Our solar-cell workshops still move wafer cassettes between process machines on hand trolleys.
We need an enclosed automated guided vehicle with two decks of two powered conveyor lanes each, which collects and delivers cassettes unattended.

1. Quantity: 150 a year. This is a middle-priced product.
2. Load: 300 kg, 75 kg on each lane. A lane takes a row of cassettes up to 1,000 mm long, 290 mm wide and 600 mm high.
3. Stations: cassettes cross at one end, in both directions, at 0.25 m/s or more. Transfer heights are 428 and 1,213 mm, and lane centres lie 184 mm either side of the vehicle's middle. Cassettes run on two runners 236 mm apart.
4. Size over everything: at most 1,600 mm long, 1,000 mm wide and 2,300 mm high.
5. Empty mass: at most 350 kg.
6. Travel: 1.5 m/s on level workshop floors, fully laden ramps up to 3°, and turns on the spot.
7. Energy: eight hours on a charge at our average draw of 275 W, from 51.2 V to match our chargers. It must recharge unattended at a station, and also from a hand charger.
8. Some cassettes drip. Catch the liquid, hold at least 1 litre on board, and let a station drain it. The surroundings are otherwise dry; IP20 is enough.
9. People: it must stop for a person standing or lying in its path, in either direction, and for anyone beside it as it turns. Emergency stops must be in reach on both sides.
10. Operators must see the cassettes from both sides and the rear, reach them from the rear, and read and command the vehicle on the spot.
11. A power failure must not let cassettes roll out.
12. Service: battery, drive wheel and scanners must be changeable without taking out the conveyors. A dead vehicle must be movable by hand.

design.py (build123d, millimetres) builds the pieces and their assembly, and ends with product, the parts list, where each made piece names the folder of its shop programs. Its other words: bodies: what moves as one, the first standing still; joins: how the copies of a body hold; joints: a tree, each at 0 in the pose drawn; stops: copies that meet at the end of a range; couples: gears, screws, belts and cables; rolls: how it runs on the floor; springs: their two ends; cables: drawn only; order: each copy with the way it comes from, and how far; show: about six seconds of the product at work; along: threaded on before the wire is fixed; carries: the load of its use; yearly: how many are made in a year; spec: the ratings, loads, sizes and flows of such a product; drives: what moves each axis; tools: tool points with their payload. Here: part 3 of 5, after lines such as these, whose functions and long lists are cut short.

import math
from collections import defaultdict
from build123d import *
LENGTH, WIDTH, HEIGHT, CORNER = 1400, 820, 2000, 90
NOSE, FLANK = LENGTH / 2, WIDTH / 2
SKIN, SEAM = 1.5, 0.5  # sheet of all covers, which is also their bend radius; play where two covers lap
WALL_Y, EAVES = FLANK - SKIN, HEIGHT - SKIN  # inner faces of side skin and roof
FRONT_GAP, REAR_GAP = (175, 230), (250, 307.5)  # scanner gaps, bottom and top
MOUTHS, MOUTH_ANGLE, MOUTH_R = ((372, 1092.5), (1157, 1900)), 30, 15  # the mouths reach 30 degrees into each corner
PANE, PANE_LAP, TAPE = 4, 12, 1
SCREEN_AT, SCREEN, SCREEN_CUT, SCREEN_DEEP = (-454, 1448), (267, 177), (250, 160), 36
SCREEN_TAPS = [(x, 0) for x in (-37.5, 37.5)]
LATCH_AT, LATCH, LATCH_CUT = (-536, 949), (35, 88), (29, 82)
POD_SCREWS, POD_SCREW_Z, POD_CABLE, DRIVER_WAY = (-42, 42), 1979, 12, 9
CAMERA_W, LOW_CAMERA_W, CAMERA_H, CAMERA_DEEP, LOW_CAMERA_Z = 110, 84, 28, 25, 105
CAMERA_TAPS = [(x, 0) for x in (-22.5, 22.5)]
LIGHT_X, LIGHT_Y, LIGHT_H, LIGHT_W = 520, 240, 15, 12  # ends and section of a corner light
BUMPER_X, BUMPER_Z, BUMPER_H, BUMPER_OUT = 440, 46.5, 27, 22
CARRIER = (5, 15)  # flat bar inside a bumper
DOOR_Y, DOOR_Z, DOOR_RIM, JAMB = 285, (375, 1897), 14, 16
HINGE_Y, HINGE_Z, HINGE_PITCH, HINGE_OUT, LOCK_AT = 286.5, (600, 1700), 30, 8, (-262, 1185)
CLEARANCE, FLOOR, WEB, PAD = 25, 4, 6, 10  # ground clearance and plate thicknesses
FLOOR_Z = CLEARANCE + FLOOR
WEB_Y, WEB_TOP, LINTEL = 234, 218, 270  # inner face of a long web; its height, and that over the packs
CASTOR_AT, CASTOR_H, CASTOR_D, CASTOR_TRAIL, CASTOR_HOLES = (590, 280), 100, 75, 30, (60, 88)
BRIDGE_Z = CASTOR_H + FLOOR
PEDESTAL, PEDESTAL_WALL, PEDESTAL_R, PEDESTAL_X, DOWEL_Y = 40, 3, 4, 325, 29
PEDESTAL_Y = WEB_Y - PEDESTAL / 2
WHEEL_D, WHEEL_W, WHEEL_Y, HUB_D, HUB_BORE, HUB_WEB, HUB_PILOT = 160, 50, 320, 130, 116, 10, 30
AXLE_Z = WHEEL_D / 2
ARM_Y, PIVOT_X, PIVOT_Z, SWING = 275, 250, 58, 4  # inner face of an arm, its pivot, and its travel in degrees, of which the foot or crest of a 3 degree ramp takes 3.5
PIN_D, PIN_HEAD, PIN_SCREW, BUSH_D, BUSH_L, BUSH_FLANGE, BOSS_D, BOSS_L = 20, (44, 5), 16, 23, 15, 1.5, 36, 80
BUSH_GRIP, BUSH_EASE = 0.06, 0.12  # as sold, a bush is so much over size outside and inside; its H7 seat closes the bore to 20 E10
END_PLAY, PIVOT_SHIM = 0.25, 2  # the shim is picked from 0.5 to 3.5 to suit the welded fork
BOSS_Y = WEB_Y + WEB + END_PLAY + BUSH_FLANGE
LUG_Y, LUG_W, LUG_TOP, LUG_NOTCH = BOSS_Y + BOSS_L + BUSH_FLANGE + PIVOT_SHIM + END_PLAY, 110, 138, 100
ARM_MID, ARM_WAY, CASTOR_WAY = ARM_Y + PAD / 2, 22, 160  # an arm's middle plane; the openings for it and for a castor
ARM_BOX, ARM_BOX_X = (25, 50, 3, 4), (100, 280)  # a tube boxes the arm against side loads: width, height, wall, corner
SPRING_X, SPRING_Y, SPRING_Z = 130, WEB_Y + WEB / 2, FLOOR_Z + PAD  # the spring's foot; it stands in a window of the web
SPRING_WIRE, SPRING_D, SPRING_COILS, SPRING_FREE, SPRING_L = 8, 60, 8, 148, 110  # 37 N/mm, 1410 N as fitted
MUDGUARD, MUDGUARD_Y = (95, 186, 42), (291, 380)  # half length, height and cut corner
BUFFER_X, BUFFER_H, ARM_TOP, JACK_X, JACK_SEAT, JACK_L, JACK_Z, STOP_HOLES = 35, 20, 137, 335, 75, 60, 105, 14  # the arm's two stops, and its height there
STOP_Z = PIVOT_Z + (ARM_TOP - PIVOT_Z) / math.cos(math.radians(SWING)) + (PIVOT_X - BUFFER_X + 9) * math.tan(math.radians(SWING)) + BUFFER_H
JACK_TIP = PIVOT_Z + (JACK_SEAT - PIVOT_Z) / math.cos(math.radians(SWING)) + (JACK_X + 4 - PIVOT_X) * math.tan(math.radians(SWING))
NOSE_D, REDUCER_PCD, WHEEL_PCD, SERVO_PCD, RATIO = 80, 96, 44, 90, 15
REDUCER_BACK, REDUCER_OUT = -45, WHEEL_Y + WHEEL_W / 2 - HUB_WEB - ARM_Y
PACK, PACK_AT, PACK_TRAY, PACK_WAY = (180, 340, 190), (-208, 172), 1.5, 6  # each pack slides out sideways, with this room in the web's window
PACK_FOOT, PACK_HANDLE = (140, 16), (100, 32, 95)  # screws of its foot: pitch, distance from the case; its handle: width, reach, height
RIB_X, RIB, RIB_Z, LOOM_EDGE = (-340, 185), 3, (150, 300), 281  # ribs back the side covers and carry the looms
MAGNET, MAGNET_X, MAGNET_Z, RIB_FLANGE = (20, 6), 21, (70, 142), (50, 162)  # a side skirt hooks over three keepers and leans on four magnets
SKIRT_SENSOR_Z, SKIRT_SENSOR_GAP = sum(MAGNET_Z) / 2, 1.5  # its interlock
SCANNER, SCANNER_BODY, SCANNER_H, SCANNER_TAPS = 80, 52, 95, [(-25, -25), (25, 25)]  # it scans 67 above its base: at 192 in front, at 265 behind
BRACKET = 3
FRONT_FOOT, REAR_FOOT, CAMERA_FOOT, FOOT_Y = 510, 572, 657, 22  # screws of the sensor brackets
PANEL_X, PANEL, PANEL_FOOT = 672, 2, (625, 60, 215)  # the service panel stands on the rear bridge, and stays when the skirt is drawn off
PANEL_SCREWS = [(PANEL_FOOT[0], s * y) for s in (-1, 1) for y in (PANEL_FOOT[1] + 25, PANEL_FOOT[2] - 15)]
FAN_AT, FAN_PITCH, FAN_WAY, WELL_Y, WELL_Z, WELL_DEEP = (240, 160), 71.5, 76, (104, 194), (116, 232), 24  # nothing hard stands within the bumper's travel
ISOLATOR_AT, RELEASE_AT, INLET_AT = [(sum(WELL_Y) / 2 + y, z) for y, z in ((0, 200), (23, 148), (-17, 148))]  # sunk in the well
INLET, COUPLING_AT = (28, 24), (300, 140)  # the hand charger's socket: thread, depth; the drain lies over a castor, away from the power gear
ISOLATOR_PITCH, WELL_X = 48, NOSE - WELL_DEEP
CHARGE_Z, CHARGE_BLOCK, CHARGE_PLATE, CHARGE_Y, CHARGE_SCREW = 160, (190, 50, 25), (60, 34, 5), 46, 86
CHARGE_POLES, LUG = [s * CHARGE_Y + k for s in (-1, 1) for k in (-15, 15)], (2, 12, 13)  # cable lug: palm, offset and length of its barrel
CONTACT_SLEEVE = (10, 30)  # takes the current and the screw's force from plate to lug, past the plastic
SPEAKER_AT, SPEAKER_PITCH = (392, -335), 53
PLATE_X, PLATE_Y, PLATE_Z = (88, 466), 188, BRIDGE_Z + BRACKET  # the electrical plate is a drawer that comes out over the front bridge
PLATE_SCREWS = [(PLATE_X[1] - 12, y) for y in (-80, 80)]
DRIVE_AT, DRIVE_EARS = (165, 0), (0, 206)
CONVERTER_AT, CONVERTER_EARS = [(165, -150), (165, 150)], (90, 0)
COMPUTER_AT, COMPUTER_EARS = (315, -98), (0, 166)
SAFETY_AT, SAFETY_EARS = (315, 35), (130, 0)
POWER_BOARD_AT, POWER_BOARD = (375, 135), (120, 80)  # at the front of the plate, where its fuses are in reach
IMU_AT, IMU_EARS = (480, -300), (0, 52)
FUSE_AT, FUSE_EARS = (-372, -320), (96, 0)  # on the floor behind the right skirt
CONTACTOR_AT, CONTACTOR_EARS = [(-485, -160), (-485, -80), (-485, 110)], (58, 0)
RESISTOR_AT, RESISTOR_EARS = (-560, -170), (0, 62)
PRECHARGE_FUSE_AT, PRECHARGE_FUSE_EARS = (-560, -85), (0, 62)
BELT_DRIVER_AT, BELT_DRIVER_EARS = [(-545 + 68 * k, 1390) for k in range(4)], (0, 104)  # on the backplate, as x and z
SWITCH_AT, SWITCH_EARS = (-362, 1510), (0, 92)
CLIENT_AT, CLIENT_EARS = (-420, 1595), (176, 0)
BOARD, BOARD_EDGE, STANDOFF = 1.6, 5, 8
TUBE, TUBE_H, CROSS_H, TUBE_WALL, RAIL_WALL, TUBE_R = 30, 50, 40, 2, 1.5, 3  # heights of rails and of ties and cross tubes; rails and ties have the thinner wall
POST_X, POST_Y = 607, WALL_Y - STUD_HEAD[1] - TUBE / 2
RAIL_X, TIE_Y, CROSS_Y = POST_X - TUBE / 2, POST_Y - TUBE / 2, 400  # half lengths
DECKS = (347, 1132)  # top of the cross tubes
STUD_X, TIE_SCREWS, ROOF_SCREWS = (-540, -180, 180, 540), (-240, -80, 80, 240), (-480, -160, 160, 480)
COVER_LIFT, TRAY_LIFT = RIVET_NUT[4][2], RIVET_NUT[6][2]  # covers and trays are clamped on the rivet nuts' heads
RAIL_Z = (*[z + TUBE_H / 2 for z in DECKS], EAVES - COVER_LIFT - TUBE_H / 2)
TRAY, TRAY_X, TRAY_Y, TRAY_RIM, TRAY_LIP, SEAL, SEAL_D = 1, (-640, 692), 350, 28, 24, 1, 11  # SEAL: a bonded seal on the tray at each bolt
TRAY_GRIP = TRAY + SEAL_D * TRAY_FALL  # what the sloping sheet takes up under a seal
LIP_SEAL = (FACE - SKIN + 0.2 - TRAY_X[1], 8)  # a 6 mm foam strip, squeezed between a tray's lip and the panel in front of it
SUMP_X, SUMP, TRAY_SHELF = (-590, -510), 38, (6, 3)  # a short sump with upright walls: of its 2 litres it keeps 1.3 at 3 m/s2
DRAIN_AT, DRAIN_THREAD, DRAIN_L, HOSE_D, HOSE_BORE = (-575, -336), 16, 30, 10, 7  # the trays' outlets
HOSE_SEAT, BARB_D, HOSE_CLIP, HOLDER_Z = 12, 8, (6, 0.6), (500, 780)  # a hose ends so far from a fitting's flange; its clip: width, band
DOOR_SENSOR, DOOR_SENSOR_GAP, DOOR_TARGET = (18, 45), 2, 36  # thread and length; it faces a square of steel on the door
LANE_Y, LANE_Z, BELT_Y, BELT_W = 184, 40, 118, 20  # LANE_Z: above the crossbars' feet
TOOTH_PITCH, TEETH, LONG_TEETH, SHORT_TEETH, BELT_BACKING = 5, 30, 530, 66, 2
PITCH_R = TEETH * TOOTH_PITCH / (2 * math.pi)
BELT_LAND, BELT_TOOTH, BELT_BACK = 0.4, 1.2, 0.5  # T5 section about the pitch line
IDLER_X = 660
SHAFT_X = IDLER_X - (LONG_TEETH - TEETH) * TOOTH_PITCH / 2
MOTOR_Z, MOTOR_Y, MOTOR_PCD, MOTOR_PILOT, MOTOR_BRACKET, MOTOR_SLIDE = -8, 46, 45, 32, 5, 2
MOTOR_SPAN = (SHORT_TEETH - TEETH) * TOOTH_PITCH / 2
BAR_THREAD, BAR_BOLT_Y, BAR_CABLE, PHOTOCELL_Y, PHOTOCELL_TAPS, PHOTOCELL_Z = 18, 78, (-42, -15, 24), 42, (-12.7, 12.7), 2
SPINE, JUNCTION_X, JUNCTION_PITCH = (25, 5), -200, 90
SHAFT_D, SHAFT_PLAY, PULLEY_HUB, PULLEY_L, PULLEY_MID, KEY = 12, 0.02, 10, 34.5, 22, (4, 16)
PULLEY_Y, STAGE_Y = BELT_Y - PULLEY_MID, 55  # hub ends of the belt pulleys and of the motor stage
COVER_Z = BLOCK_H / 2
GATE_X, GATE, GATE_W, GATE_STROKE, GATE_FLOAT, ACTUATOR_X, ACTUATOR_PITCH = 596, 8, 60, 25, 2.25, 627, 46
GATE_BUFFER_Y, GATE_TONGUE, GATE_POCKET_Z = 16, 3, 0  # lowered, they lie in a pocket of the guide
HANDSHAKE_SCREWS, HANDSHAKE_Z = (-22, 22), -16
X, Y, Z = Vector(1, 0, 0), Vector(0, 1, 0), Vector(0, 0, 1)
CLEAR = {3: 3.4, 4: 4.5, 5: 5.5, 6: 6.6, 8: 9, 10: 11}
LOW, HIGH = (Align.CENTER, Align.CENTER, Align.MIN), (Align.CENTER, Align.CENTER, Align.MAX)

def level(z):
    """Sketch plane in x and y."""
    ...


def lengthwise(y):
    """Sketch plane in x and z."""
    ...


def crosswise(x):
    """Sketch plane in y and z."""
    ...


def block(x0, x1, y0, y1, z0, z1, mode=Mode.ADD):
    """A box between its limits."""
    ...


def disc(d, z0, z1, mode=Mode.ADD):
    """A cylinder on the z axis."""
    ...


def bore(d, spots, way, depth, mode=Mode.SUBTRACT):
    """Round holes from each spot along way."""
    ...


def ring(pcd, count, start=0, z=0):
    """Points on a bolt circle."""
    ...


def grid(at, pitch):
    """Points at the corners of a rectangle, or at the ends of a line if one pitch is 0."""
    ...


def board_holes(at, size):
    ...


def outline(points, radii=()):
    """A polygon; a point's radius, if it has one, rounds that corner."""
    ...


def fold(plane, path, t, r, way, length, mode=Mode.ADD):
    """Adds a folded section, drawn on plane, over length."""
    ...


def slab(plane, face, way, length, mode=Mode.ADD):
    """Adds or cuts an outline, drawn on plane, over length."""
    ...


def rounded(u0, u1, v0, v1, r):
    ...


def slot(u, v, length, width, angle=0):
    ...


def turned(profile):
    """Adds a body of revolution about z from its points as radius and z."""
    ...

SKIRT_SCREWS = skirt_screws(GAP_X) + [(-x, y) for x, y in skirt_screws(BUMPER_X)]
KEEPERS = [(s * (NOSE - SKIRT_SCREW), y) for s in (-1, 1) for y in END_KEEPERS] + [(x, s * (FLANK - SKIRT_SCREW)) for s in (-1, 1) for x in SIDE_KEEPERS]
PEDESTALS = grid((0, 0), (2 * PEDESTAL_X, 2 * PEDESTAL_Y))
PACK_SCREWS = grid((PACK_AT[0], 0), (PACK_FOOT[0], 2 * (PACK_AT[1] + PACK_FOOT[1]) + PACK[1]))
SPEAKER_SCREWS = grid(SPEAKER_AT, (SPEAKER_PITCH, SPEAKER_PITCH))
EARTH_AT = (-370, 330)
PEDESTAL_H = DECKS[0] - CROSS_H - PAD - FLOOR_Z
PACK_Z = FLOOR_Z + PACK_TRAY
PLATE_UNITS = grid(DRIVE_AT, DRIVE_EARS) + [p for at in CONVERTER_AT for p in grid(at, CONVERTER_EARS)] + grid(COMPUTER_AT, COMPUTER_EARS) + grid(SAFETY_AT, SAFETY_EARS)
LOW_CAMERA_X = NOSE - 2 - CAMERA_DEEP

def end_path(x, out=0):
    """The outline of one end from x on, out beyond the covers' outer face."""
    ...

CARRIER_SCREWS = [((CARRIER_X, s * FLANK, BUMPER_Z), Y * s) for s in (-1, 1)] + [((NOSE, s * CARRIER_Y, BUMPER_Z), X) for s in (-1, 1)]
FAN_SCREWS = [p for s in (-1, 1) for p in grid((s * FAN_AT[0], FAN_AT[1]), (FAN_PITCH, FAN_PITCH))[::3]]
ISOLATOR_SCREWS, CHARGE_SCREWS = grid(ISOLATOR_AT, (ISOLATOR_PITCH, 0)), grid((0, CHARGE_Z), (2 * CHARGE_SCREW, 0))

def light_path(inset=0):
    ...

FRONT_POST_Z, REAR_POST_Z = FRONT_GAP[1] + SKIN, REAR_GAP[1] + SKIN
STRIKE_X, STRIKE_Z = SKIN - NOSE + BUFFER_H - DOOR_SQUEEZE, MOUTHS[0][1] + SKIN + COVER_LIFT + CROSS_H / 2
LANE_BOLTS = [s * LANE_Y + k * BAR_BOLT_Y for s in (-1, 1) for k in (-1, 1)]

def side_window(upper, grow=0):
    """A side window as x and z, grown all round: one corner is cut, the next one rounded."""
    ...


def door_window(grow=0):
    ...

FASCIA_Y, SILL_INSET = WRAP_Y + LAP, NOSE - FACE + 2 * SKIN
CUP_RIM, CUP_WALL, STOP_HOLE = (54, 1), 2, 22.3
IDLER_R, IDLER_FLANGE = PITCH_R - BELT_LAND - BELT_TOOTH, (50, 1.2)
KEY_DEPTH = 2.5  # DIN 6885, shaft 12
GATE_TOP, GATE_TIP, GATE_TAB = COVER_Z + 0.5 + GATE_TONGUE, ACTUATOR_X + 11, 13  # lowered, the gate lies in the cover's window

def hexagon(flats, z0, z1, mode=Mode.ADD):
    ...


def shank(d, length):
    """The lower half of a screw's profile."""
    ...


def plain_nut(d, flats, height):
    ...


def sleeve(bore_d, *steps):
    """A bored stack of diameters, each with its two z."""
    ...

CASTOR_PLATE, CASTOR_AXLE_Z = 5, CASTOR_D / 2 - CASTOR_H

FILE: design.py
def make_pivot_bush():
    return sleeve(PIN_D + BUSH_EASE, (30, 0, BUSH_FLANGE), (BUSH_D + BUSH_GRIP, -BUSH_L, 0))  # as sold, oversize for an H7 seat


def make_jack_bolt():
    """Set back, it ends the arm's droop. Run 9 in, it lifts the drive wheel 8 off the floor, and a dead vehicle rolls on its four castors."""
    with BuildPart() as bolt:
        turned([(0, 0), (5, 0), *shank(10, JACK_L)])
        hexagon(16, 0, 6.4)
    return bolt.part


def make_jack_nut():
    return plain_nut(10, 16, 8.4)


def rubber_buffer(stud):
    with BuildPart() as buffer:
        turned([(0, BUFFER_H), (9, BUFFER_H), (10, BUFFER_H - 1), (10, 0), (3, 0), (3, -stud), (0, -stud)])
    return buffer.part


def make_buffer():
    return rubber_buffer(10)


def make_gate_buffer():
    return rubber_buffer(GATE)


# ---------------------------------------------------------------- lane parts, bought
def timing_belt(span, backing, shift=0):
    """A T5 belt round two equal pulleys, the first on the z axis and the second at x = span; shift moves its teeth along."""
    half_turn = math.pi * PITCH_R

    def point(s, out):
        r = PITCH_R + out
        if s >= span + half_turn:
            x, y = point(s - span - half_turn, out)
            return span - x, -y
        a = max(s - span, 0) / PITCH_R
        return min(s, span) + r * math.sin(a), r * math.cos(a)

    tooth = [(-1.3, -BELT_LAND), (-0.9, -BELT_LAND - BELT_TOOTH), (0.9, -BELT_LAND - BELT_TOOTH), (1.3, -BELT_LAND)]
    inside = [(*point(((k + 0.5) * TOOTH_PITCH + u + shift) % (2 * (span + half_turn)), out), -BELT_W / 2) for k in range(round(2 * (span + half_turn) / TOOTH_PITCH)) for u, out in tooth]
    r = PITCH_R + BELT_BACK + backing
    back = level(-BELT_W / 2) * slot(span / 2, 0, span + 2 * r, 2 * r)
    with BuildPart() as belt:
        extrude(Face(back.face().outer_wire(), [Wire.make_polygon(inside)]), amount=BELT_W, dir=Z)
    return belt.part


def make_conveyor_belt():
    return timing_belt(IDLER_X - SHAFT_X, BELT_BACKING)


def make_motor_belt():
    return timing_belt(MOTOR_SPAN, 0, PITCH_R * math.asin(MOTOR_Z / MOTOR_SPAN))


SET_SCREW_TIP = SHAFT_D / 2 - KEY_DEPTH + KEY[0]


def make_pulley():
    """The hub's end lies on z = 0; keyway and set screw point along x."""
    tip, z0, z1 = PITCH_R - BELT_LAND - 0.02, PULLEY_MID - 10.5, PULLEY_MID + 10.5
    with BuildPart() as pulley:
        with BuildSketch(level(z0)):
            Circle(tip)
            with PolarLocations(tip, TEETH, 180 / TEETH):
                Polygon((0.3, 1.7), (-1.95, 0.9), (-1.95, -0.9), (0.3, -1.7), align=None, mode=Mode.SUBTRACT)
        extrude(amount=z1 - z0)
        add(sleeve(0, (34, 0, PULLEY_HUB), (IDLER_FLANGE[0], PULLEY_HUB, z0)))
        add(sleeve(0, (IDLER_FLANGE[0], z1, z1 + 1.5), (16, z1, PULLEY_L)))
        disc(SHAFT_D, 0, PULLEY_L, Mode.SUBTRACT)
        block(0, SET_SCREW_TIP + 0.3, -KEY[0] / 2, KEY[0] / 2, 0, PULLEY_L, Mode.SUBTRACT)
        bore(5, [(0, 0, PULLEY_HUB / 2)], X, 17)
    return pulley.part


MOTOR_D, MOTOR_L, MOTOR_PLUG = 57, 140, (34, 0, -116)
MOTOR_KEY_Z = STAGE_Y - MOTOR_Y + KEY[1] / 2 + 1


def make_belt_motor():
    with BuildPart() as motor:
        add(sleeve(0, (MOTOR_PILOT, 0, 2), (MOTOR_D - 1, -62, 0), (MOTOR_D, -MOTOR_L + 10, -62), (MOTOR_D - 5, -MOTOR_L, -MOTOR_L + 10)))
        bore(14, [(20, 0, MOTOR_PLUG[2])], X, MOTOR_PLUG[0] - 20, Mode.ADD)
        add(sleeve(0, (SHAFT_D + 0.1, -10, 2), (30.2, -30.1, -9.9)), mode=Mode.SUBTRACT)
        bore(4, ring(MOTOR_PCD, 4, 45), -Z, 9)
    return motor.part


def make_belt_motor_shaft():
    with BuildPart() as shaft:
        add(sleeve(0, (SHAFT_D, -10, 40), (30, -30, -10)))
        slab(crosswise(SHAFT_D / 2), slot(0, MOTOR_KEY_Z, KEY[1], KEY[0], 90), -X, KEY_DEPTH, Mode.SUBTRACT)
    return shaft.part


ACTUATOR_L, ACTUATOR_PLUG = 56, (0, -22, -40)


def make_stop_actuator():
    """The rod's tube, with the motor beside it."""
    with BuildPart() as case:
        slab(level(0), slot(0, 10, 46, 26, 90), -Z, ACTUATOR_L)
        slab(level(0), slot(0, 0, ACTUATOR_PITCH + 12, 14, 90), -Z, 7)
        bore(9, [(0, -10, ACTUATOR_PLUG[2])], -Y, -ACTUATOR_PLUG[1] - 10, Mode.ADD)
        add(sleeve(0, (10.1, -8, 0), (16.1, -8 - GATE_STROKE - 18, -8)), mode=Mode.SUBTRACT)
        bore(4, [(0, s * ACTUATOR_PITCH / 2, 0) for s in (-1, 1)], -Z, 7)
    return case.part


def make_stop_rod():
    top = GATE_TOP - GATE_TONGUE - COVER_Z
    with BuildPart() as rod:
        add(sleeve(0, (10, -8 - GATE_STROKE, top), (16, -8 - GATE_STROKE - 18, -8 - GATE_STROKE)))
        disc(4, top - 10, top, Mode.SUBTRACT)
    return rod.part


PHOTOCELL_PLUG, HANDSHAKE_PLUG = (5.5, -21, 2), (-36, -27, -15)
JUNCTION_PLUGS, JUNCTION_TRUNK = [(16 * k - 40, -21, -11) for k in range(6)], (-60, 0, -11)


def make_photocell():
    with BuildPart() as cell:
        block(0, 11, -16, 16, -4, 16)
        bore(7, [(5.5, y, 16) for y in (-6, 6)], -Z, 0.6)  # lenses
        bore(7, [(5.5, -16, 2)], -Y, 5, Mode.ADD)
        bore(3.2, [(0, y, 0) for y in PHOTOCELL_TAPS], X, 11)
    return cell.part


def make_handshake_unit():
    with BuildPart() as unit:
        block(-30, 0, -38, 38, -20, 16)
        bore(9, [(-30, *HANDSHAKE_PLUG[1:])], -X, 6, Mode.ADD)
        bore(3, [(0, y, HANDSHAKE_Z) for y in HANDSHAKE_SCREWS], -X, 8)
    return unit.part


def make_junction_box():
    with BuildPart() as box:
        slab(level(0), rounded(-52, 52, -15, 15, 5), -Z, 22)
        bore(9, [(x, -15, z) for x, _, z in JUNCTION_PLUGS], -Y, 6, Mode.ADD)
        bore(13, [(-50, 0, JUNCTION_TRUNK[2])], -X, 10, Mode.ADD)
        bore(4, [(s * JUNCTION_PITCH / 2, 0, 0) for s in (-1, 1)], -Z, 9)
    return box.part


# ---------------------------------------------------------------- electrical units, bought
def rows(names, u, pitch, v):
    """Sockets side by side along x."""
    return {name: (u + k * pitch, v) for k, name in enumerate(names)}


SOCKET, EAR = 6, 3

UNITS = {  # size, ears and the sockets on the top face
    "Servo drive": ((130, 190, 48), DRIVE_EARS, {"plus": (-48, 14), "minus": (-48, -14), "left motor": (-42, 72), "right motor": (-42, -72), "left encoder": (-12, 52), "right encoder": (-12, -52), "can": (48, -45), "safe torque": (48, 35), "logic": (48, 70), "brake release": (48, -75)}),
    "Converter": ((74, 74, 32), CONVERTER_EARS, {"plus": (-22, 16), "minus": (-22, -16), "out": (22, 0), "enable": (22, -22)}),
    "Computer": ((140, 150, 58), COMPUTER_EARS, {**rows(["speaker", "can", "screen", "box can", "uplink", "left pack", "right pack"], -54, 18, -58), **rows(["supply", "safety", "imu", "camera"], -20, 24, 20), **rows(["rear camera", "rear lights", "front lights"], -30, 30, -20)}),
    "Safety controller": ((114, 45, 85), SAFETY_EARS, {**rows(["enable", "right skirt", "right stop", "right front stop", "buttons", "first coil", "rear bumper", "front scanner"], -49, 14, -13), **rows(["safe torque", "left skirt", "left stop", "left front stop", "second coil", "charge coil", "rear scanner", "front bumper"], -49, 14, 13), **rows(["supply", "computer", "precharge"], -21, 28, 0), "door": (-35, 0), "left encoder": (-7, 0), "right encoder": (21, 0)}),
    "Inertial sensor": ((34, 38, 18), IMU_EARS, {"plug": (0, 0)}),
    "Main fuse": ((80, 30, 30), FUSE_EARS, {"in": (22, 0), "out": (-22, 0)}),
    "Precharge fuse": ((36, 46, 28), PRECHARGE_FUSE_EARS, {"battery": (10, -12), "resistor": (-10, -12), "drive": (10, 12), "relay": (-10, 12)}),
    "Contactor": ((44, 44, 56), CONTACTOR_EARS, {"in": (6, -12), "out": (6, 12), "coil": (-13, 0)}),
    "Precharge resistor": ((22, 48, 16), RESISTOR_EARS, {"in": (0, -15), "out": (0, 15)}),
    "Belt driver": ((58, 90, 18), BELT_DRIVER_EARS, {"motor": (0, 32), "supply": (-15, 0), "can": (15, -30)}),
    "Ethernet switch": ((80, 78, 18), SWITCH_EARS, {**rows(["front", "left", "right", "client"], -27, 18, -22), **rows(["supply", "uplink"], -20, 40, 22)}),
    "Wireless client": ((160, 50, 20), CLIENT_EARS, {**rows(range(8), -63, 18, -12), "lan": (-40, 14)}),
}
POWER_PORTS = {**rows(["in", "box", "rear lights"], -43, 15, 32), **rows(["precharge", "front lights"], 15, 28, 32), **rows(["screen", "fans", "safety"], -43, 15, -32), **rows(["computer", "drive", "precharge coil"], 15, 14, -32)}
IO_PORTS = {**rows(range(4), -48, 32, 37), **rows(["supply", "switch", "can", "drivers"], -48, 32, -37), "gates": (-32, -37)}


def housing(name, fins=0, corner=3):
    """A cased unit that stands on z = 0, with its ears, sockets and cooling grooves."""
    (length, width, height), ears, sockets = UNITS[name]
    with BuildPart() as unit:
        with BuildSketch():
            RectangleRounded(length, width, corner)
        extrude(amount=height)
        if fins:
            with Locations(*[(s * length / 2, 0, height / 2) for s in (-1, 1)]):
                with GridLocations(0, (width - 16) / fins, 1, fins):
                    Box(8, 4, height - 10, mode=Mode.SUBTRACT)
        slab(level(0), slot(0, 0, max(ears) + 12, 14, 90 * bool(ears[1])), Z, EAR)
        bore(CLEAR[4], [(u, v, 0) for u, v in grid((0, 0), ears)], Z, EAR)
        bore(10, [(u, v, height) for u, v in sockets.values()], Z, SOCKET, Mode.ADD)
    return unit.part


def make_servo_drive():
    return housing("Servo drive", 16)


def make_converter():
    return housing("Converter", 6)


def make_computer():
    return housing("Computer", 14)


def make_safety_controller():
    return housing("Safety controller")


def make_inertial_sensor():
    return housing("Inertial sensor")


def make_main_fuse():
    return housing("Main fuse", corner=8)


def make_precharge_fuse():
    return housing("Precharge fuse")


def make_contactor():
    return housing("Contactor", corner=21)


def make_precharge_resistor():
    return housing("Precharge resistor", 4)


def make_belt_driver():
    return housing("Belt driver", 8)


def make_ethernet_switch():
    return housing("Ethernet switch")


def make_wireless_client():
    return housing("Wireless client")


PACK_POLES = {"plus": (-45, 172), "minus": (-45, 156), "bms": (55, 172)}  # on its outer end, as x and z


def make_battery_pack():
    """Drawn for the left; its outer end has a foot, a handle, a keyed two-pole plug and an RS485 socket."""
    end, (pitch, out), (width, reach, high) = PACK[1] / 2, PACK_FOOT, PACK_HANDLE
    (x, top), (_, low), (u, v) = PACK_POLES.values()
    with BuildPart() as pack:
        slab(level(0), rounded(-PACK[0] / 2, PACK[0] / 2, -end, end, 8), Z, PACK[2])
        fillet(pack.edges().group_by(Axis.Z)[-1], 3)
        slab(level(0), rounded(-pitch / 2 - 10, pitch / 2 + 10, end - 10, end + out + 10, 4), Z, EAR)
        bore(CLEAR[5], [(s * pitch / 2, end + out, 0) for s in (-1, 1)], Z, EAR)
        fold(level(high - 6), [(width / 2, end), (width / 2, end + reach), (-width / 2, end + reach), (-width / 2, end)], 5, 5, Z, 12)
        slab(lengthwise(end), rounded(x - 9, x + 9, low - 10, top + 10, 2), Y, SOCKET)
        bore(12, [(u, end, v)], Y, SOCKET, Mode.ADD)
    return pack.part


SCANNER_PLUG = (0, -SCANNER / 2 - 4, 14)


def make_scanner():
    with BuildPart() as scanner:
        slab(level(0), rounded(-SCANNER / 2, SCANNER / 2, -SCANNER / 2, SCANNER / 2, 5), Z, SCANNER_BODY)
        turned([(0, SCANNER_BODY), (29, SCANNER_BODY), (32, SCANNER_H - 8), (32, SCANNER_H - 3), (29, SCANNER_H), (0, SCANNER_H)])
        bore(12, [(0, -SCANNER / 2, SCANNER_PLUG[2])], -Y, 4, Mode.ADD)
        bore(4, [(u, v, 0) for u, v in SCANNER_TAPS], Z, 9)
    return scanner.part


def camera(width):
    with BuildPart() as body:
        slab(level(0), rounded(-width / 2, width / 2, -CAMERA_H / 2, CAMERA_H / 2, 3), Z, CAMERA_DEEP)
        bore(11, [(k * width / 3, 0, CAMERA_DEEP) for k in (-1, 0, 1)], -Z, 0.6)  # lenses
        bore(4, [(u, v, 0) for u, v in CAMERA_TAPS], Z, 8)
    return body.part


def make_depth_camera():
    return camera(CAMERA_W)


def make_low_camera():
    return camera(LOW_CAMERA_W)


FAN_SIDE, FAN_DEEP = 80, 25


def make_fan_frame():
    with BuildPart() as frame:
        slab(level(0), rounded(-FAN_SIDE / 2, FAN_SIDE / 2, -FAN_SIDE / 2, FAN_SIDE / 2, 4), Z, FAN_DEEP)
        disc(76, 3, FAN_DEEP - 1.5, Mode.SUBTRACT)  # the filter mat closes the bottom
        for k in range(-3, 4):  # finger guard
            slab(level(FAN_DEEP), slot(0, 9 * k, 70 - 3 * k * k, 6), -Z, 2, Mode.SUBTRACT)
        disc(6, 3, FAN_DEEP - 4)
        bore(4, [(u, v, 0) for u, v in grid((0, 0), (FAN_PITCH, FAN_PITCH))], Z, FAN_DEEP)
    return frame.part


def make_fan_rotor():
    with BuildPart() as rotor:
        disc(34, 4, FAN_DEEP - 2.5)
        with PolarLocations(26, 7):
            with Locations((0, 0, FAN_DEEP / 2 + 1)):
                Box(21, 22, 1.2, rotation=(40, 0, 0))
        disc(74, 4, FAN_DEEP - 2.5, Mode.INTERSECT)
        disc(6.1, 4, FAN_DEEP - 4, Mode.SUBTRACT)
    return rotor.part


ISOLATOR_DEEP = 50


def make_isolator():
    with BuildPart() as switch:
        slab(level(0), rounded(-30, 30, -24, 24, 6), Z, 8)
        disc(44, 8, ISOLATOR_DEEP - SOCKET)
        bore(12, [(s * 12, 0, ISOLATOR_DEEP) for s in (-1, 1)], -Z, SOCKET, Mode.ADD)
        disc(30, -6, 0)
        block(-14, 14, -4, 4, -18, -6)  # handle
        bore(4, [(s * ISOLATOR_PITCH / 2, 0, 0) for s in (-1, 1)], Z, 8)
    return switch.part


def make_charging_socket():
    """z points out of the panel."""
    with BuildPart() as inlet:
        add(sleeve(0, (INLET[0] + 7, 0, 3), (INLET[0], -INLET[1], 14)))
        bore(6, [(0, s * 6, 14) for s in (-1, 1)], -Z, 12)
        block(9, INLET[0], -1.5, 1.5, 3, 14, Mode.SUBTRACT)  # keyway
    return inlet.part


def make_socket_nut():
    return plain_nut(INLET[0], 32, 5)


def make_speaker():
    with BuildPart() as speaker:
        slab(level(0), rounded(-33, 33, -33, 33, 6), Z, 2)
        turned([(0, 2), (30, 2), (20, 21), (22.5, 21), (22.5, 35), (0, 35)])
        Cone(27, 8, 12, align=LOW, mode=Mode.SUBTRACT)
        bore(3.6, [(u, v, 0) for u, v in grid((0, 0), (SPEAKER_PITCH, SPEAKER_PITCH))], Z, 2)
    return speaker.part


def make_earthing_strap():
    with BuildPart() as strap:
        fold(lengthwise(-10), [(12, 0), (-15, 0), (-60, 1.4 - CLEARANCE)], 1.5, 3, Y, 20)
        bore(CLEAR[4], [(0, 0, 0)], -Z, 1.5)
    return strap.part


def make_safety_edge():
    with BuildPart() as edge:
        fold(level(BUMPER_Z - BUMPER_H / 2), end_path(BUMPER_X, BUMPER_OUT), BUMPER_OUT, CORNER, Z, BUMPER_H)
        rims = [e for f in edge.faces().filter_by(Axis.Z) for e in f.edges() if e.center().X > NOSE + 5 or abs(e.center().Y) > FLANK + BUMPER_OUT - 1 or (e.geom_type == GeomType.CIRCLE and e.radius > CORNER + 1)]
        fillet(rims, 11)
        fold(level(BUMPER_Z - CARRIER[1] / 2), end_path(BUMPER_X + 10, CARRIER[0]), CARRIER[0], CORNER, Z, CARRIER[1], Mode.SUBTRACT)
    return edge.part


def make_led_strip():
    with BuildPart() as strip:
        fold(level(-5), light_path(LIGHT_W), 3, CORNER - SKIN - LIGHT_W - 3, Z, 10)
    return strip.part


# ---------------------------------------------------------------- panel fittings, bought: z points out of the panel
def make_screen():
    (w, h), (cw, ch) = SCREEN, SCREEN_CUT
    with BuildPart() as screen:
        slab(level(0), rounded(-w / 2, w / 2, -h / 2, h / 2, 2), Z, 4)
        slab(level(0), rounded(0.5 - cw / 2, cw / 2 - 0.5, 0.5 - ch / 2, ch / 2 - 0.5, 2), -Z, SCREEN_DEEP)
        block(-111, 111, -71, 71, 3, 4, Mode.SUBTRACT)
        bore(4, [(u, v, -SCREEN_DEEP) for u, v in SCREEN_TAPS], Z, 9)
    return screen.part


def make_screen_glass():
    with BuildPart() as glass:
        block(-110, 110, -70, 70, 3, 3.8)
    return glass.part


def make_push_button():
    with BuildPart() as body:
        turned([(7.35, 2), (10.2, 2), (11, 1.2), (11, 0), (9.5, 0), (9.5, -16), (8.5, -16), (8.5, -34), (0, -34), (0, -3), (7.35, -3)])
    return body.part


def make_push_button_cap():
    return sleeve(0, (14.5, -3, 2.3))


def make_push_button_nut():
    return plain_nut(19, 22, 3)


def make_stop_button():
    with BuildPart() as body:
        add(sleeve(0, (29.5, 0, 11), (22, -13, 0)))
        disc(18.2, -1, 11, Mode.SUBTRACT)
    return body.part


def make_stop_button_head():
    with BuildPart() as head:
        revolve(Plane.XZ * outline([(0, 4), (9, 4), (9, 20), (20, 20), (20, 39), (0, 39)], [0, 0, 0, 1.5, 8, 0]), Axis.Z)
        block(-1, 1, -4, 4, 30, 39, Mode.SUBTRACT)  # a key releases it: sunk in its cup, it can't be twisted by hand
    return head.part


def make_stop_button_nut():
    return sleeve(22, (29, -CUP_WALL - 6, -CUP_WALL))


STOP_PLUG = (19, 0, -39)


def make_stop_button_contacts():
    with BuildPart() as contacts:
        slab(level(-13), rounded(-15, 15, -15, 15, 2), -Z, 6)
        for s in (-1, 1):
            block(-19, 19, s * 0.15, s * 10, -47, -19)
    return contacts.part


def make_service_latch():
    (w, h), (cw, ch) = LATCH, LATCH_CUT
    with BuildPart() as latch:
        slab(level(0), rounded(-w / 2, w / 2, -h / 2, h / 2, 2), Z, 1.5)
        slab(level(0), rounded(0.3 - cw / 2, cw / 2 - 0.3, 0.3 - ch / 2, ch / 2 - 0.3, 1.5), -Z, FLANK - TIE_Y)
        slab(level(1.5), rounded(2 - cw / 2, cw / 2 - 2, 2 - ch / 2, ch / 2 - 2, 2), -Z, 9, Mode.SUBTRACT)  # finger well
        bore(5, [(0, 0, TIE_Y - FLANK)], Z, 12)
    return latch.part


def make_latch_pawl():
    """The stirrup that clamps the latch in the skin."""
    back, v = TIE_Y - FLANK, LATCH_CUT[1] / 2 + 4
    with BuildPart() as pawl:
        fold(crosswise(-11), [(-v - 2, -SKIN), (-v - 2, back - 2), (v + 2, back - 2), (v + 2, -SKIN)], 2, 2, X, 22)
        bore(CLEAR[5], [(0, 0, back)], -Z, 2)
    return pawl.part


ANTENNA_STUD = 12


def make_antenna():
    with BuildPart() as antenna:
        revolve(Plane.XZ * outline([(0, -ANTENNA_STUD), (5, -ANTENNA_STUD), (5, 0), (10, 0), (10, 14), (5, 28), (4, 82), (0, 82)], [0, 0, 0, 0, 3, 0, 3, 0]), Axis.Z)
    return antenna.part


def make_stub_antenna():
    with BuildPart() as antenna:
        revolve(Plane.XZ * outline([(0, -ANTENNA_STUD), (5, -ANTENNA_STUD), (5, 0), (10, 0), (10, 14), (7.5, 20), (7.5, 63), (0, 63)], [0, 0, 0, 0, 2, 0, 4, 0]), Axis.Z)
    return antenna.part


def make_antenna_nut():
    return plain_nut(10, 14, 3)


def glazing_tape(outer, inner):
    with BuildPart() as tape:
        slab(level(-TAPE / 2), outer, Z, TAPE)
        slab(level(-TAPE / 2), inner, Z, TAPE, Mode.SUBTRACT)
    return tape.part


def make_upper_tape():
    return glazing_tape(side_window(True, PANE_LAP), side_window(True))


def make_lower_tape():
    return glazing_tape(side_window(False, PANE_LAP), side_window(False))


def make_door_tape():
    return glazing_tape(door_window(PANE_LAP - 2), door_window())


def hose_tail():
    """Adds a fitting's thread and its tail with two barbs, below z = 0."""
    r, barb = HOSE_BORE / 2, BARB_D / 2
    turned([(0, 0), (DRAIN_THREAD / 2, 0), (DRAIN_THREAD / 2, -10), (r, -10), (r, 9 - DRAIN_L), (barb, 9 - DRAIN_L), (r, 5 - DRAIN_L), (barb, 5 - DRAIN_L), (r - 0.3, -DRAIN_L), (0, -DRAIN_L)])


def make_drain_outlet():
    """z = 0 is the gasket under its flange."""
    with BuildPart() as outlet:
        disc(21, 0, 1.5)
        hose_tail()
        disc(5, -DRAIN_L, 1.5, Mode.SUBTRACT)
    return outlet.part


def make_hose_clip():
    """Drawn shut on the hose, behind the barbs."""
    (width, band), grip = HOSE_CLIP, HOSE_D - 0.6
    with BuildPart() as clip:
        disc(grip + 2 * band, -width, 0)
        block(0, grip / 2 + 3.5, -2.5, 2.5, -width, 0)  # its ear
        disc(grip, -width, 0, Mode.SUBTRACT)
    return clip.part


def make_lip_seal():
    with BuildPart() as strip:
        block(0, LIP_SEAL[0], -FASCIA_Y, FASCIA_Y, -LIP_SEAL[1], 0)
    return strip.part


def make_drain_coupling():
    """Its valve is shut until a hose is plugged in."""
    with BuildPart() as coupling:
        disc(22, 0, 14)
        hose_tail()
        disc(12, 4, 14, Mode.SUBTRACT)
        disc(5, -DRAIN_L, 0, Mode.SUBTRACT)
    return coupling.part


def make_drain_nut():
    return plain_nut(DRAIN_THREAD, 20, 4)


def rounded_path(points, r):
    with BuildLine() as path:
        FilletPolyline(*points, radius=r)
    return path.wire()


def hose(points):
    path = rounded_path(points, 3 * HOSE_D)
    with BuildPart() as tube:
        with BuildSketch(Plane(path @ 0, z_dir=path % 0)):
            Circle(HOSE_D / 2)
            Circle(HOSE_BORE / 2, mode=Mode.SUBTRACT)
        sweep(path=path)
    return tube.part


TRAY_Z = [z + TRAY_LIFT + (TRAY_GRIP - TRAY) / 2 for z in DECKS]
BARBS = [z - SUMP + TRAY - HOSE_SEAT for z in TRAY_Z]  # where a hose ends on a tray's outlet


def make_upper_hose():
    """It hangs straight in two open clips behind the side guide, and ends inside the lower tray's sump."""
    return sleeve(HOSE_BORE, (HOSE_D, TRAY_Z[0] - SUMP / 3 - BARBS[1], 0))


def make_lower_hose():
    (x, y), barb = DRAIN_AT, Vector(HOSE_SEAT - PANEL_X, -COUPLING_AT[0], COUPLING_AT[1])
    return hose([(x, y, BARBS[0]), (x, y, barb.Z + 90), (x, barb.Y, barb.Z), barb])


def make_door_sensor():
    """z = 0 is its active face."""
    return sleeve(0, (DOOR_SENSOR[0], -DOOR_SENSOR[1], 0))


def make_sensor_nut():
    return plain_nut(DOOR_SENSOR[0], 24, 4)


def hinge_leaf(side, knuckles):
    """The pin lies along y; the leaf is tapped for screws from behind."""
    with BuildPart() as leaf:
        slab(level(0), rounded(*sorted((side * 6, side * 25)), -25, 25, 3), Z, 8)
        for y0, y1 in knuckles:
            block(0, side * 9, y0, y1, 2, 8)
            bore(11, [(0, y0, HINGE_OUT)], Y, y1 - y0, Mode.ADD)
        bore(5, [(side * HINGE_PITCH / 2, k * HINGE_PITCH / 2, 0) for k in (-1, 1)], Z, 7.5)
    return leaf.part


def make_hinge_fixed_leaf():
    with BuildPart() as leaf:
        add(hinge_leaf(-1, [(-25, -12), (12, 25)]))
        bore(5, [(0, -25, HINGE_OUT)], Y, 50, Mode.ADD)
    return leaf.part


def make_hinge_moving_leaf():
    with BuildPart() as leaf:
        add(hinge_leaf(1, [(-11.9, 11.9)]))
        bore(5.1, [(0, -25, HINGE_OUT)], Y, 50)
    return leaf.part


def make_lock_barrel():
    with BuildPart() as barrel:
        disc(19, -JAMB, 0)
        block(-10, 10, -8, 8, -JAMB, 0, Mode.INTERSECT)
        disc(23, 0, 2.5)
        disc(13.1, -JAMB, 2.5, Mode.SUBTRACT)
    return barrel.part


def make_lock_plug():
    with BuildPart() as plug:
        disc(13, -JAMB - 0.2, 2.5)
        block(-1.1, 1.1, -3.9, 3.9, -13, 2.5, Mode.SUBTRACT)  # keyway
    return plug.part


def make_lock_cam():
    """Its edge is bevelled 1.2 over 3.5, so that it climbs on to the jamb and draws the door against the buffer."""
    face = -JAMB - 0.2
    with BuildPart() as cam:
        loft([level(face) * slot(13.5, 0, 36, 9), level(face - 1.2) * slot(13.5, 0, 43, 16)])
        slab(level(face - 1.2), slot(13.5, 0, 43, 16), -Z, 0.8)
        hexagon(8, face - 5.3, face - 2)
    return cam.part


def make_barrel_nut():
    return plain_nut(19, 22, 3)


# ---------------------------------------------------------------- places, joints and order of assembly
places, where, bodies = defaultdict(list), {}, {"frame": []}
# Screws in tapped holes get a medium threadlocker; nuts are serrated. Threads in bought plastic cases are brass inserts.
# The covers' M4 screws get 1.5 N m, which presses a cover on a rivet nut's head with half of its yield.
# Service leaves lanes and trays in place. A side skirt is prised off at the joint, which stops the vehicle, and gives a pack, a wheel, the main fuse and the end skirts' screws.
# A pack slides out by its handle after two plugs and two screws. An end skirt is drawn off level after two screws and the plugs of its lights and bumper.
# Behind the rear one lie filter mats, charging block, contactors and scanner; behind the front one jack bolts, blade fuses, scanner and the electrical plate,
# which is unplugged and drawn out once the scanner is off. The wall boxes are covers on four nuts each.
order, joins, joints, stops, couples, drives, tools, carries, rollers, springs = ([] for _ in range(10))
HERE, ABOUT = Location(), Rot(0, 0, 180)


def at(x, y, z, up=Z, along=None):
    """A place whose own z points along up."""
    return Location(Plane((x, y, z), x_dir=along, z_dir=up))


def flip(side):
    """Turns a piece that is drawn for the left over to the right."""
    return Rot(0 if side > 0 else 180, 0, 0)


def upward(place):
    return Plane(place).z_dir


def numbers(vector):
    return [round(v, 3) + 0.0 for v in Vector(vector)]


def copy(piece, place, body="frame"):
    places[piece].append(place)
    name = f"{piece}-{len(places[piece])}"
    where[name] = place
    bodies.setdefault(body, []).append(name)
    return name


def step(steps, names, way, travel=80):
    steps.append({"put": names, "from": numbers(way), "travel": travel})
    return names


def fit(steps, piece, spots, way=None, travel=80, body="frame", join=None, to=()):
    """Copies of a piece go in from way, or each along its own z, and are joined to others."""
    names, batches = [copy(piece, spot, body) for spot in spots], defaultdict(list)
    for name in names:
        batches[tuple(numbers(way or upward(where[name])))].append(name)
        joins.extend([name, other, join] for other in to)
    for side, batch in batches.items():
        step(steps, batch, side, travel)
    return names


def one(steps, piece, spot=HERE, way=Z, travel=200, **more):
    return fit(steps, piece, [spot], way, travel, **more)[0]


def unit(steps, parts, spot, way, travel=200):
    """The parts of a bought unit, each on its body, go in together."""
    return step(steps, [copy(piece, spot, body) for piece, body in parts.items()], way, travel)


def built_aside(steps, name, own_steps, way, travel):
    steps.append({"group": name, "steps": own_steps})
    step(steps, ["@" + name], way, travel)


def hinge(name, on, point, axis, **more):
    joints.append({"name": name, "type": "hinge", "on": on, "moves": name, "at": numbers(point), "axis": numbers(axis), **more})


def cased(steps, piece, spot, screw="Cap screw M4x8", way=None):
    """An electrical unit with the two screws in its ears."""
    name = one(steps, piece, spot, way or upward(spot), 120)
    fit(steps, screw, [spot * Pos(u, v, EAR) for u, v in grid((0, 0), UNITS[piece][1])])
    return name


def spring_seat(steps, s, facing, carrier, body="frame"):
    """Pad and spigot at the spring's foot, facing up, or at its head, facing down."""
    face = Vector(SPRING_X, s * SPRING_Y, SPRING_Z + SPRING_L * (facing.Z < 0))
    pad = one(steps, "Spring pad", Pos(face - Z * PAD * (facing.Z > 0)) * Rot(0, 0, 90 - 90 * s), -Y * s, 80, body=body, join="weld", to=[carrier])
    one(steps, "Spring spigot", at(*face, facing), facing, 40, body=body, join="weld", to=[pad])


def chassis_frame():
    steps = []
    floor = one(steps, "Floor")
    bridges = [one(steps, piece, join="weld", to=[floor]) for piece in ("Rear bridge", "Front bridge")]
    for s in (1, -1):
        turn = Rot(0, 0, 90 - 90 * s)
        pads = [one(steps, "Castor pad", Pos(end * CASTOR_AT[0], s * CASTOR_AT[1], BRIDGE_Z), join="weld", to=[bridge]) for end, bridge in zip((-1, 1), bridges)]
        web = one(steps, "Web", Pos(0, s * (WEB_Y + WEB / 2) - WEB / 2, 0), join="weld", to=[floor, *bridges, *pads])
        spring_seat(steps, s, -Z, web)
        one(steps, "Pivot lug", Pos(PIVOT_X, s * LUG_Y, PIVOT_Z) * turn, join="weld", to=[floor, web])
        for x, z in ((BUFFER_X - STOP_HOLES, STOP_Z), (JACK_X + STOP_HOLES, JACK_Z)):
            one(steps, "Stop bracket", Pos(x, s * ARM_MID, z + PAD / 2) * flip(s) * Pos(0, 0, -PAD / 2), Y * s, join="weld", to=[web])
        one(steps, "Mudguard", Pos(0, s * sum(MUDGUARD_Y) / 2, 0), join="weld", to=[floor])
        for x in RIB_X:
            one(steps, "Rib", Pos(x, 0, 0) * turn, Y * s, join="weld", to=[web])
        for x in (-PEDESTAL_X, PEDESTAL_X):
            post = one(steps, "Pedestal", Pos(x, s * PEDESTAL_Y, FLOOR_Z + PEDESTAL_H / 2) * Rot(0, 0, 90 * s), travel=320, join="weld", to=[floor, web])
            seat = Pos(x, s * PEDESTAL_Y, FLOOR_Z + PEDESTAL_H) * turn
            pad = one(steps, "Pedestal pad", seat, join="weld", to=[post])
            if x * s > 0:
                dowels.append((seat * Pos(0, DOWEL_Y, 0), pad))
    one(steps, "Bulkhead", join="weld", to=[floor])
    order.extend(steps)
    fit(order, "Skirt keeper", [Pos(x, y, FLOOR_Z) for x, y in KEEPERS], travel=15)
    for spot, pad in dowels:
        one(order, "Dowel", spot, travel=40, join="press", to=[pad])


def castor(k, x, y):
    fork, wheels, top = f"castor {k}", f"castor {k} wheels", Pos(x, y, CASTOR_H)
    axle = top * at(-CASTOR_TRAIL, 0, CASTOR_AXLE_Z, Y)
    names = step(order, [copy("Castor plate", top), copy("Castor fork", top, fork), copy("Castor wheels", axle, wheels)], -Z, 150)
    fit(order, "Cap screw M8x20", [top * at(u, v, -CASTOR_PLATE, -Z) for u, v in grid((0, 0), CASTOR_HOLES)], travel=120)
    hinge(fork, "frame", top.position, Z)
    hinge(wheels, fork, axle.position, Y)
    rollers.append([wheels, names[2]])


def drive_unit(side, s):
    arm, wheel, rotor, out, steps, rim = f"{side} arm", f"{side} wheel", f"{side} rotor", Y * s, [], []
    axle, middle = at(0, s * ARM_Y, AXLE_Z, out, Z), s * ARM_MID
    plate = one(steps, "Swing arm", at(0, middle + PAD / 2, AXLE_Z, -Y, X), body=arm)
    box = one(steps, "Arm box", Pos(sum(ARM_BOX_X) / 2, s * (ARM_Y + PAD + ARM_BOX[0] / 2), PIVOT_Z), out, body=arm, join="weld", to=[plate])
    boss = one(steps, "Pivot boss", at(PIVOT_X, s * BOSS_Y, PIVOT_Z, out), out, body=arm, join="weld", to=[plate, box])
    spring_seat(steps, s, Z, plate, arm)
    fit(steps, "Pivot bush", [at(PIVOT_X, s * BOSS_Y, PIVOT_Z, -out), at(PIVOT_X, s * (BOSS_Y + BOSS_L), PIVOT_Z, out)], body=arm, join="press", to=[boss])
    _, flange, sun = unit(steps, {"Reducer case": arm, "Reducer output": wheel, "Reducer input": rotor}, axle, -out)
    fit(steps, "Cap screw M6x16", [axle * Pos(p) for p in ring(REDUCER_PCD, 6, 30, PAD)], body=arm)
    _, stator, shaft, brake, encoder = unit(steps, {"Servo housing": arm, "Servo stator": arm, "Servo rotor": rotor, "Servo brake": arm, "Servo encoder": arm}, axle, -out)
    fit(steps, "Cap screw M6x20", [axle * at(*p, -Z) for p in ring(SERVO_PCD, 4, 45, REDUCER_BACK - 10)], travel=200, body=arm)
    hub = one(rim, "Wheel hub", axle * Pos(0, 0, REDUCER_OUT), body=wheel)
    tyre = one(rim, "Tyre", at(0, s * WHEEL_Y, AXLE_Z, out), out, body=wheel, join="glue", to=[hub])
    built_aside(steps, wheel, rim, out, 120)
    fit(steps, "Cap screw M6x20", [axle * Pos(p) for p in ring(WHEEL_PCD, 6, 0, REDUCER_OUT + HUB_WEB)], body=wheel)
    buffer = one(order, "Buffer", at(BUFFER_X, middle, STOP_Z, -Z), -Z)
    foot = Vector(SPRING_X, s * SPRING_Y, SPRING_Z)
    spring = one(order, "Wheel spring", Pos(foot), -Z)  # the lift that raises the drive unit into the clamped chassis compresses it
    springs.append({"copy": spring, "from": [arm, numbers(foot)], "to": ["frame", numbers(foot + Z * SPRING_L)]})
    built_aside(order, f"{side} drive", steps, -Z, 220)
    pin = at(PIVOT_X, s * (LUG_Y + WEB), PIVOT_Z, out, Z)
    one(order, "Pivot shim", at(PIVOT_X, s * (LUG_Y - PIVOT_SHIM), PIVOT_Z, out), -Z, 100)
    one(order, "Pivot pin", pin, out)
    fit(order, "Cap screw M5x10", [pin * Pos(PIN_SCREW, 0, PIN_HEAD[1])])
    one(order, "Jack nut", Pos(JACK_X, middle, JACK_Z + PAD))
    jack = one(order, "Jack bolt", Pos(JACK_X, middle, JACK_TIP + JACK_L))
    hinge(arm, "frame", pin.position, Y, range=[-SWING, SWING], holds_by="load")  # the floor holds it against its spring
    hinge(wheel, arm, axle.position, Y)
    hinge(rotor, arm, axle.position, Y)
    stops.extend([{"joint": arm, "at": SWING, "between": [plate, buffer]}, {"joint": arm, "at": -SWING, "between": [plate, jack]}])
    couples.append({"follows": rotor, "drive": wheel, "ratio": RATIO, "between": [sun, flange], "unit": True})
    drives.append({"joint": wheel, "by": [stator, shaft], "rated": 32, "peak": 90, "speed": 1200, "brake": True})
    rollers.append([wheel, tyre])


def scanner(turn, bracket, foot, place, path):
    steps = []
    one(steps, bracket, turn)
    one(steps, "Scanner", turn * Pos(place[0], 0, place[1]))
    fit(steps, "Cap screw M4x10", [turn * at(place[0] + u, v, place[1] - BRACKET, -Z) for u, v in SCANNER_TAPS])
    order.extend([{"group": bracket.lower(), "steps": steps}, {"put": ["@" + bracket.lower()], "path": path}])
    fit(order, "Cap screw M4x8", [turn * Pos(foot, s * FOOT_Y, BRIDGE_Z + BRACKET) for s in (-1, 1)])


def battery_packs():
    one(order, "Battery tray", HERE, Y, WIDTH)
    for s in (1, -1):
        one(order, "Battery pack", Pos(PACK_AT[0], s * PACK_AT[1], PACK_Z) * Rot(0, 0, 90 - 90 * s), Y * s, 450)
    fit(order, "Cap screw M5x10", [Pos(x, y, PACK_Z + EAR) for x, y in PACK_SCREWS], travel=40)


def electrical_plate():
    steps, corners = [], board_holes(POWER_BOARD_AT, POWER_BOARD)
    plate = one(steps, "Electrical plate")
    fit(steps, "Clinch nut", [at(x, y, BRIDGE_Z, -Z) for x, y in PLATE_UNITS], join="press", to=[plate])
    fit(steps, "Clinch standoff", [Pos(x, y, BRIDGE_Z) for x, y in corners], -Z, join="press", to=[plate])
    for piece, spots in (("Servo drive", [DRIVE_AT]), ("Converter", CONVERTER_AT), ("Computer", [COMPUTER_AT]), ("Safety controller", [SAFETY_AT])):
        for spot in spots:
            cased(steps, piece, Pos(*spot, PLATE_Z))
    one(steps, "Power board", Pos(*POWER_BOARD_AT, BRIDGE_Z + STANDOFF))
    fit(steps, "Button screw M3x6", [Pos(x, y, BRIDGE_Z + STANDOFF + BOARD) for x, y in corners])
    order.extend([{"group": "electrical plate", "steps": steps}, {"put": ["@electrical plate"], "path": [[20, 0, 0], [0, 0, 25], [NOSE, 0, 0]]}])
    fit(order, "Cap screw M4x8", [Pos(x, y, PLATE_Z) for x, y in PLATE_SCREWS])


def chassis_electrics():
    for piece, spots in (("Precharge fuse", [PRECHARGE_FUSE_AT]), ("Contactor", CONTACTOR_AT), ("Precharge resistor", [RESISTOR_AT]), ("Inertial sensor", [IMU_AT])):
        for spot in spots:
            cased(order, piece, Pos(*spot, BRIDGE_Z))
    cased(order, "Main fuse", Pos(*FUSE_AT, FLOOR_Z), way=X)
    one(order, "Speaker", Pos(*SPEAKER_AT, FLOOR_Z))
    fit(order, "Button screw M3x6", [Pos(x, y, FLOOR_Z + 2) for x, y in SPEAKER_SCREWS])
    one(order, "Earthing strap", Pos(*EARTH_AT, CLEARANCE), -Z)
    fit(order, "Button screw M4x6", [at(*EARTH_AT, CLEARANCE - 1.5, -Z)])
    for name, turn in (("front", HERE), ("rear", ABOUT)):  # the rear one sees what lies below the rear scanner's plane
        steps = []
        one(steps, "Camera bracket", turn)
        fit(steps, "Low camera", [turn * at(LOW_CAMERA_X, 0, LOW_CAMERA_Z, X, Y)])
        fit(steps, "Cap screw M4x10", [turn * at(LOW_CAMERA_X - BRACKET, y, LOW_CAMERA_Z, -X) for y, _ in CAMERA_TAPS])
        built_aside(order, f"{name} low camera", steps, Z, 200)
        fit(order, "Cap screw M4x8", [turn * Pos(CAMERA_FOOT, s * FOOT_Y, FLOOR_Z + BRACKET) for s in (-1, 1)])


def charging_block(outer_steps):
    steps, thick, long = [], CHARGE_BLOCK[2], CONTACT_SLEEVE[1]
    pad = ABOUT * at(PANEL_X, 0, CHARGE_Z, X, Y)
    one(steps, "Charging block", pad, X)
    fit(steps, "Charging plate", [pad * Pos(s * CHARGE_Y, 0, thick) for s in (-1, 1)])
    for screw, poles in (("Countersunk screw M5x40", CHARGE_POLES[1:3]), ("Countersunk screw M5x45", CHARGE_POLES[::3])):
        fit(steps, screw, [pad * Pos(u, 0, thick + CHARGE_PLATE[2]) for u in poles])
    fit(steps, "Flange nut M5", [pad * at(u, 0, 0, -Z) for u in CHARGE_POLES[1:3]])
    seats = [pad * at(u, 0, thick - long, -Z, -X) for u in CHARGE_POLES[::3]]
    for piece, z in (("Contact sleeve", -long), ("Cable lug", 0), ("Flange nut M5", LUG[0])):
        fit(steps, piece, [seat * Pos(0, 0, z) for seat in seats])
    built_aside(outer_steps, "charging block", steps, -X, 60)
    fit(outer_steps, "Countersunk screw M4x30", [pad * Pos(s * CHARGE_SCREW, 0, thick) for s in (-1, 1)])

def service_panel():
    steps, behind = [], PANEL_X - PANEL
    panel = one(steps, "Service panel", ABOUT)
    fit(steps, "Clinch nut", [ABOUT * at(behind, y, z, -X) for y, z in CHARGE_SCREWS], join="press", to=[panel])
    for s in (-1, 1):  # both blow in, and the air leaves through the floor; their rotors are drawn at rest
        unit(steps, {"Fan frame": "frame", "Fan rotor": "frame"}, ABOUT * at(PANEL_X + FAN_DEEP, s * FAN_AT[0], FAN_AT[1], -X, Y), -X)
    fit(steps, "Button screw M4x12", [ABOUT * at(behind, y, z, -X) for y, z in FAN_SCREWS])
    one(steps, "Isolator", ABOUT * at(behind, *ISOLATOR_AT, -X, Y), X)
    fit(steps, "Button screw M4x8", [ABOUT * at(PANEL_X, y, z, X) for y, z in ISOLATOR_SCREWS])
    unit(steps, {"Push button": "frame", "Push button cap": "frame"}, ABOUT * at(PANEL_X, *RELEASE_AT, X, Y), -X)
    for piece, spot in (("Charging socket", INLET_AT), ("Drain coupling", COUPLING_AT)):
        one(steps, piece, ABOUT * at(PANEL_X, *spot, X, Y), -X)
    for piece, spot in (("Push button nut", RELEASE_AT), ("Socket nut", INLET_AT), ("Drain nut", COUPLING_AT)):
        one(steps, piece, ABOUT * at(behind, *spot, -X, Z), X, 60)
    charging_block(steps)
    built_aside(order, "service panel", steps, Z, 200)
    fit(order, "Cap screw M4x8", [ABOUT * Pos(x, y, BRIDGE_Z + PANEL) for x, y in PANEL_SCREWS])


def skirt_end(name, turn, top):
    steps, out = [], Plane(turn).x_dir
    skirt = one(steps, f"{name} skirt", turn)
    deck = one(steps, f"{name} deck", turn, join="weld", to=[skirt])
    one(steps, f"{name} gap wall", turn, join="weld", to=[deck])  # in short stitches, so that the deck stays flat
    if name == "Rear":
        one(steps, "Rear well", turn, -out, 60, join="weld", to=[skirt])
    carrier = one(steps, "Bumper carrier", turn, out, 300)
    fit(steps, "Button screw M4x6", [turn * at(*(Vector(spot) - way * SKIN), -way) for spot, way in CARRIER_SCREWS])
    one(steps, "Safety edge", turn, out, 300, join="glue", to=[carrier])
    for s in (1, -1):
        spot = turn * Pos(0, 0, top - SKIN - LIGHT_H / 2) * flip(s)
        lens = one(steps, "Light lens", spot, -Z, 60, join="glue", to=[deck])
        one(steps, "LED strip", spot, -Z, 60, join="glue", to=[lens])
    built_aside(order, f"{name.lower()} skirt", steps, out, 500)


def end_skirts():
    skirt_end("Front", HERE, FRONT_GAP[0])
    skirt_end("Rear", ABOUT, REAR_GAP[0])
    for x, y in SKIRT_SCREWS:
        order.append({"put": [copy("Button screw M4x6", Pos(x, y, FLOOR_Z + SKIN))], "path": [[0, 0, 20], [0, math.copysign(80, y), 0]]})


def skirt_magnets(s):
    seats = [Pos(x, 0, 0) * Rot(0, 0, 90 - 90 * s) * at(MAGNET_X, WALL_Y - MAGNET[1], z, Y) for x in RIB_X for z in MAGNET_Z]
    names = fit(order, "Magnet", seats)
    fit(order, "Flange nut M5", [seat * at(0, 0, -RIB, -Z) for seat in seats], travel=30)
    return names


def skirt_sensor(s):
    seat = Pos(RIB_X[1], 0, 0) * Rot(0, 0, 90 - 90 * s) * at(MAGNET_X, WALL_Y - MAGNET[1], SKIRT_SENSOR_Z, Y, Z)
    fit(order, "Skirt sensor", [seat * Pos(0, 0, MAGNET[1] - SKIRT_SENSOR_GAP)])
    fit(order, "Sensor nut", [seat])
    order.append({"put": [copy("Sensor nut", seat * at(0, 0, -RIB, -Z, X))], "path": [[0, -45 * s, 0], [0, 0, 250]]})


def cabinet_frame():
    steps, posts, rails, ties = [], {}, {}, []
    low = {1: FRONT_POST_Z, -1: REAR_POST_Z}
    for s in (1, -1):
        for end, piece in ((1, "Front post"), (-1, "Rear post")):
            posts[end, s] = one(steps, piece, Pos(end * POST_X, s * POST_Y, (low[end] + EAVES) / 2), Y * s)
        for z, piece in zip(RAIL_Z, ("Deck rail", "Deck rail", "Roof rail")):
            rails[z, s] = one(steps, piece, Pos(0, s * POST_Y, z) * Rot(0, 0, 90 - 90 * s), Y * s, join="weld", to=[posts[1, s], posts[-1, s]])
    for end in (1, -1):
        for cover, over in ((low[end], 180), (MOUTHS[0][1] + SKIN, 180), (EAVES - SKIN, 0)):
            spot = Pos(end * POST_X, 0, cover) * Rot(0, 0, 90) * Rot(over, 0, 0) * Pos(0, 0, -COVER_LIFT - CROSS_H / 2)
            ties.append(one(steps, "Tie", spot, X * end, join="weld", to=[posts[end, 1], posts[end, -1]]))
    one(steps, "Door strike", Pos(0, 0, STRIKE_Z), -X, join="weld", to=[ties[4]])
    fit(steps, "Hose holder", [Pos(*DRAIN_AT, z) for z in HOLDER_Z], Y, join="weld", to=[posts[-1, -1]])
    crosses = [(x, z, one(steps, piece, Pos(x, 0, z - CROSS_H / 2) * Rot(0, 0, 90), -Z, 80, join="weld", to=[rails[z + TUBE_H / 2, s] for s in (1, -1)]))
               for z, piece in zip(DECKS, ("Lower cross tube", "Upper cross tube")) for x in (-PEDESTAL_X, PEDESTAL_X)]
    for x, z, tube in crosses:
        fit(steps, "Rivet nut M6", [Pos(x, y, z) for y in LANE_BOLTS], travel=40, join="crimp", to=[tube])
    for tube, along, high in [(tie, TIE_SCREWS, CROSS_H) for tie in ties[:4] + ties[5:]] + [(rails[RAIL_Z[2], s], ROOF_SCREWS, TUBE_H) for s in (1, -1)]:
        fit(steps, "Rivet nut M4", [where[tube] * Pos(x, 0, high / 2) for x in along], travel=40, join="crimp", to=[tube])
    for s in (1, -1):
        one(steps, "Rail grommet", at(0, s * TIE_Y, POD_SCREW_Z, Y * s), -Y * s, 40, join="snap", to=[rails[RAIL_Z[2], s]])
    for piece, turn, z in (("Front sill", HERE, FRONT_GAP[1]), ("Rear sill", ABOUT, REAR_GAP[1]), ("Middle fascia", HERE, MOUTHS[0][1])):
        one(steps, piece, turn, Plane(turn).x_dir if z > DECKS[0] else -Z)
        fit(steps, "Button screw M4x12", [turn * at(POST_X, y, z, -Z) for y in TIE_SCREWS])
    built_aside(order, "cabinet frame", steps, Z, 200)
    fit(order, "Cap screw M10x12", [Pos(x, y, DECKS[0] - CROSS_H + TUBE_WALL) for x, y in PEDESTALS])
